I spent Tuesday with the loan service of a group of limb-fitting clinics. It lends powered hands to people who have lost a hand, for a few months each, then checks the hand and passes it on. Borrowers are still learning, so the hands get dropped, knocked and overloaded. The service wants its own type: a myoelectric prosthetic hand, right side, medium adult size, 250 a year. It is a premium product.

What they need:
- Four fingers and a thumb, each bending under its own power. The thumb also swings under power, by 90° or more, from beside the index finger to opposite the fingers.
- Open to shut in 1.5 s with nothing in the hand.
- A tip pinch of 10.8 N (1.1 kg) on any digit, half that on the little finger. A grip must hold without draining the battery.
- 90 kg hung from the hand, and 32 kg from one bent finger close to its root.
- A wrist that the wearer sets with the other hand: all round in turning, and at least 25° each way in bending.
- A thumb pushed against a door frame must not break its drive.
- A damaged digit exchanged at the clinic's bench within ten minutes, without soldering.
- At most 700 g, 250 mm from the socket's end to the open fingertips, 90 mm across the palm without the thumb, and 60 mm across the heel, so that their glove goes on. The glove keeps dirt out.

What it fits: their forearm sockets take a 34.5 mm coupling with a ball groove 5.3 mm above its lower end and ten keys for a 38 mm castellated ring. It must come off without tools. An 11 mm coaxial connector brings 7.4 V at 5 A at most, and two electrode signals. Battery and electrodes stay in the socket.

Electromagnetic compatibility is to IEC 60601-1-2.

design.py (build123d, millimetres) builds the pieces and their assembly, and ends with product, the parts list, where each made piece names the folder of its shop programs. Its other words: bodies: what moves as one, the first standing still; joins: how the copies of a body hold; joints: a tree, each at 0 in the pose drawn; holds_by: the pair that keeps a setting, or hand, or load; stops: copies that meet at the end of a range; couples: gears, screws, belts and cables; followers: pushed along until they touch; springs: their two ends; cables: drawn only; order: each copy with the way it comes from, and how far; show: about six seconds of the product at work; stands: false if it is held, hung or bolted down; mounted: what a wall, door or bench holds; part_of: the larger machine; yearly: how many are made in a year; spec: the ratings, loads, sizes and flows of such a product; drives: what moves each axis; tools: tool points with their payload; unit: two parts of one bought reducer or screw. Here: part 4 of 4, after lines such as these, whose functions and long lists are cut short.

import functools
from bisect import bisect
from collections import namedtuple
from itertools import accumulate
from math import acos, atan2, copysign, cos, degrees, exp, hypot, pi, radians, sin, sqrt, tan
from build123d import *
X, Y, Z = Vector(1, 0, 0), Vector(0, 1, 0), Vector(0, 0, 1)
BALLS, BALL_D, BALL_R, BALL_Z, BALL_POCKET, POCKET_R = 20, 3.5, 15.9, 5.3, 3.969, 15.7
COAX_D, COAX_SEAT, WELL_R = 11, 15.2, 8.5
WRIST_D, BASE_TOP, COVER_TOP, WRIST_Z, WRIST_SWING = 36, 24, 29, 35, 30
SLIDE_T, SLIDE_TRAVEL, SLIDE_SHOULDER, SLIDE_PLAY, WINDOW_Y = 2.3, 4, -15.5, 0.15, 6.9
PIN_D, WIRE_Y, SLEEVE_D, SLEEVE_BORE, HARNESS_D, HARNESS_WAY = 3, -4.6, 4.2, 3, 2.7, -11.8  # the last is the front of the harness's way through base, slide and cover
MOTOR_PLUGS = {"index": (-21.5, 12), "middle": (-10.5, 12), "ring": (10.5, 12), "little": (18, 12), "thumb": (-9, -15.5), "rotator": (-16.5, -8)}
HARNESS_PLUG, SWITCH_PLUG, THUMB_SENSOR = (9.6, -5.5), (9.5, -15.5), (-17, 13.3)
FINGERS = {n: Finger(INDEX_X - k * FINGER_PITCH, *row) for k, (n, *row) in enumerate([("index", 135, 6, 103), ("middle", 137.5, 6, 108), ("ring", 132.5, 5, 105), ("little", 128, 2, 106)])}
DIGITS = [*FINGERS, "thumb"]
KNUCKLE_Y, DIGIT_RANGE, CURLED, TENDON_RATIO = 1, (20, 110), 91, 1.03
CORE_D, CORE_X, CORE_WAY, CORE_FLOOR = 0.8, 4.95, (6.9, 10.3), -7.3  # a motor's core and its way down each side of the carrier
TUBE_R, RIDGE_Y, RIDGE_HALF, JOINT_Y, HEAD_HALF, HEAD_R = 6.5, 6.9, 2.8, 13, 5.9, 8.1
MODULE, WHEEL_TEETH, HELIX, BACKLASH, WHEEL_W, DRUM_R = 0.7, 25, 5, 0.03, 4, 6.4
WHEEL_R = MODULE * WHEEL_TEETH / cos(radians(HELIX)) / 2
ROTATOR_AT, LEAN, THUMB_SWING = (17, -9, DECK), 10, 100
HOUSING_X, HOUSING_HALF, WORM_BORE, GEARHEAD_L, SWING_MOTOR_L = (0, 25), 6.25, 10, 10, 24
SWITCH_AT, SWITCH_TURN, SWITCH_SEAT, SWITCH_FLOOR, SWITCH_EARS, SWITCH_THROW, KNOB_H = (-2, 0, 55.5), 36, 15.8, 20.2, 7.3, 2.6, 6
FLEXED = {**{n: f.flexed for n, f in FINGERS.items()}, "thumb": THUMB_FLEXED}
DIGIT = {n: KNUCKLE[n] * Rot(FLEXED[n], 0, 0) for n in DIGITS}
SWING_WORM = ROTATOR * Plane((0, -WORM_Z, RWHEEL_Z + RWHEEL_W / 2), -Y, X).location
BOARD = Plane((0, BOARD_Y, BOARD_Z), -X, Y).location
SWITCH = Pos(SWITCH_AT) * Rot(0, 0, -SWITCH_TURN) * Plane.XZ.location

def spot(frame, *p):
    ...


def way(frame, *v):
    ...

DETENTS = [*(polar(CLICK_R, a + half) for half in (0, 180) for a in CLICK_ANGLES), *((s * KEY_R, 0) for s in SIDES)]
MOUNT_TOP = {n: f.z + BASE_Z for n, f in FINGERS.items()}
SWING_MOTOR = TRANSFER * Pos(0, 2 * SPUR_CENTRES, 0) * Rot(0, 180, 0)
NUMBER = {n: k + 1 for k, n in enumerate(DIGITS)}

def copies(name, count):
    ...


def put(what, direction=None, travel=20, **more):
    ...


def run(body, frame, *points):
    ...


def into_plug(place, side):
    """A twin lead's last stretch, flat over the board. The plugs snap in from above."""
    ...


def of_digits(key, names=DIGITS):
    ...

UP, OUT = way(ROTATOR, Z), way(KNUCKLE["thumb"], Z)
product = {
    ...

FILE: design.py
    # Rails: VBAT, 7.4 V at 5 A at most, from the socket's battery through the coaxial socket and the harness (two cores of AWG 22) to J1 (8 A a contact).
    # VM, the same behind the board's 5 A fuse and load switch. The slide switch (lead to J2) carries only that transistor's gate current, and turns every drive off with it.
    # +3V3, 100 mA, from the board's regulator, for controller, radio and Hall sensor.
    # The two electrode signals (AWG 26) run in the harness to the controller's analogue inputs. Its crimped contacts go through the sleeve one by one, and then click into their plug.
    # Each motor has an H-bridge with a gate driver and a shunt, by which the controller limits its current in each pulse, and a twin lead of AWG 28: index U1 J3, middle U2 J4, ring U3 J5, little U4 J6, thumb U5 J7, rotator U6 J8;
    # all six stalled take 4.65 A. A digit's lead ends at the contact pad under its knuckle, so the digit comes off with its one screw.
    # The Hall sensor U10, under the board, reads the thumb's rotation from the ring magnet. The worms lock themselves: there are no brakes.
    # The magnet is bonded with the line of its poles square to the sensor's direction at mid swing, so that the signal rises steadily from stop to stop.
    "cables": [
        {"d": HARNESS_D, "finish": "black rubber", "through": [
            *run("wrist", Pos(), (0, -1, COAX_SEAT + 1), (0, -3, 18.4), (0, -6.6, 20.6), (0, -8.8, 23.6)),  # 4 mm of slack lie in the body's well
            *run("palm", Pos(), (0, WIRE_Y - 0.6, 28), (0, WIRE_Y, 31), (0, WIRE_Y, 36), (0, WIRE_Y, 42), (0, WIRE_Y, 49.5), (-3, -4.8, 58), (-7, -6.4, 66), (-9.2, -5.6, 72.5)),
            *run("palm", BOARD, (*HARNESS_PLUG, -15.6), (*HARNESS_PLUG, -9.8))]},
        {"d": 2 * CORE_D, "finish": "red rubber", "through": [*run("palm", SWITCH, (0, 0, SWITCH_SEAT - 6.3), (0, 3, SWITCH_SEAT - 8)),
                                                              *run("palm", Pos(), (-12, -5.6, 62), (-18.8, -1.2, 61), (-19.8, 8, 59.6), (-18.2, 13.6, 58), (-15.3, 16.9, 57.6), (-11.5, 17, 57.8)), *into_plug(SWITCH_PLUG, -1)]},
        {"d": 2 * CORE_D, "finish": "red rubber", "through": [*run("palm", SWING_MOTOR, (0, 0, SWING_MOTOR_L), (0, 0, SWING_MOTOR_L + 2)),
                                                              *run("palm", Pos(), (20, 7.2, 62), (20.8, 11.6, 63.6), (19.6, 15.3, 64.8), (18, 16.7, 65.8)), *into_plug(MOTOR_PLUGS["rotator"], -1)]},
        *of_digits("cables")],
    "order": [
        *of_digits("order"),
        {"group": "hub", "steps": [put("Coupling body-1"), put("Coaxial socket-1", Z), put("Lock ring-1", -Z), put("Cam ring-1", -Z), put(copies("Cam key", 2), -Z)]},
        {"group": "spigot", "steps": [put("Spigot-1"), put("Rotator wheel-1", UP), put("Clutch washer-1", UP), put("Disc spring-1", UP), put("Clutch nut-1", UP)]},
        {"group": "thumb frame", "steps": [put("Thumb frame-1"), put("Pivot bush-1", UP), put("Ring magnet-1", UP), put("Thumb guard-1", OUT, 30), put("Small screw-3", OUT),
                                           put("Contact pad-5", OUT, 30)]},
        {"group": "wrist plate", "steps": [put("Wrist plate-1"), put(["Locating pin-3", "Locating pin-4"], Z)]},
        {"group": "lay shaft", "steps": [put("Lay shaft-1"), put("Transfer wheel-1", X)]},
        {"group": "palm cover", "steps": [put("Palm cover-1"), put(["Switch-1", "Switch knob-1"], way(SWITCH, -Z)), put(copies("Switch screw", 2), way(SWITCH, -Z))]},
        {"group": "chassis", "steps": [
            put("Platform-1"), put(["Locating pin-5", "Locating pin-6"], Z), put("Cable sleeve-1", Z), put("Spigot bush-1", UP), put("Worm bush-16", X), put(["Gearhead-1", "Gearhead output-1", "Gearhead input-1"], -X, 50), put("Worm-6", X),
            put("Drive pin-6", path=[way(SWING_WORM, X) * 9, UP * 15]), put("Worm plug-1", X), put("@spigot", UP, lead=2 * pi * WHEEL_R / tan(radians(HELIX)), at=ROTATOR_AT),
            put("Transfer case-1", -X), put(["Rotator motor-1", "Rotator rotor-1"], path=[X * 3.4, Z * 20]), put("Suppression capacitor-1", X),
            put("@lay shaft", -X), put("Input wheel-1", -X), put("Transfer lid-1", -X), put(copies("Small screw", 2), -X),
            put("Rotator cover-1", Z), put("Cap screw-1", -Z), put("@thumb frame", UP), put("Spigot pin-1", X),
            put("Palm frame-1", Z, 60), put(copies("Frame screw", 3), -Z), put("Thumb bridge-1", Z), put(["Locating pin-7", "Locating pin-8"], Y), put(copies("Bridge screw", 2), Y),
            put("Stop pin-1", UP), put("Thumb pivot-1", UP),
            put("Knuckle bar-1", Z), put(copies("Bar screw", 3), Y), put("Tie screw-1", Z), put(copies("Contact pad", 4), Z), put("Control board-1", Y), put(copies("Board screw", 3), Y),
            put("@wrist plate", -Z), put("Rocker-1", -Z), put(copies("Rocker screw", 4), -Z)]},
        put("Ball cage-1"), put(copies("Ball", BALLS), Z, 8), put("@hub", Z), put("Circlip-1", -Z),  # the cage stands still until the lock ring has shut its balls in
        put(copies("Detent ball", len(DETENTS)), Z), put(copies("Detent spring", len(DETENTS)), Z), put(copies("Locating pin", 2), Z),
        put("Wrist base-1", Z), put("Lock slide-1", Z), put(copies("Lock spring", 2), Z), put("Wrist cover-1", Z), put(copies("Wrist screw", 4), Z),
        put("@chassis", Z, 25, aside={"Lock slide-1": [0, SLIDE_TRAVEL, 0]}), put("Wrist pin-1", X, 30),
        put("@thumb", OUT, 30), put("Digit screw-5", -OUT, 8), *(step for n in FINGERS for step in (put(f"@{n}", Z), put(f"Digit screw-{NUMBER[n]}", -Y, 8))),
        put("Back cover-1", Y, 35), put([*copies("Back screw", 2), "Heel screw-1"], Y), put("@palm cover", -Y, 15), put("Palm screw-1", -Y, 10)],
    "show": [{"move": {n: DIGIT_RANGE[0] - FLEXED[n] for n in DIGITS}, "seconds": 1.2}, {"move": {"thumb rotation": 88}, "seconds": 1.6},
             {"move": {**{n: angle - FLEXED[n] for n, angle in zip(FINGERS, (59, 62, 75, 85))}, "thumb": 4}, "seconds": 1},
             {"move": {"wrist lock": SLIDE_TRAVEL}, "seconds": 0.3}, {"move": {"wrist flexion": -WRIST_SWING, "wrist turn": 45}, "seconds": 0.9},
             {"move": {"wrist flexion": 0, "wrist turn": 0, **{n: 40 - FLEXED[n] for n in FINGERS}}, "seconds": 0.7},
             {"move": {"wrist lock": 0, "thumb rotation": 0, "thumb": 0}, "seconds": 1.6}, {"move": {n: 0 for n in FINGERS}, "seconds": 0.8}],
    "stands": False, "mounted": ["Ball cage-1"], "part_of": "forearm prosthesis",
    "spec": {"grams": 570, "volts": 7.4, "loads": [{"on": "Knuckle bar-1", "newtons": 883, "way": Z, "at": [0, -4, MOUNT_TOP["ring"]]},
                                                   {"on": "Motor housing-2", "newtons": 314, "way": way(DIGIT["middle"], Y), "at": spot(DIGIT["middle"], 0, RIDGE_Y, 15)}]},
}
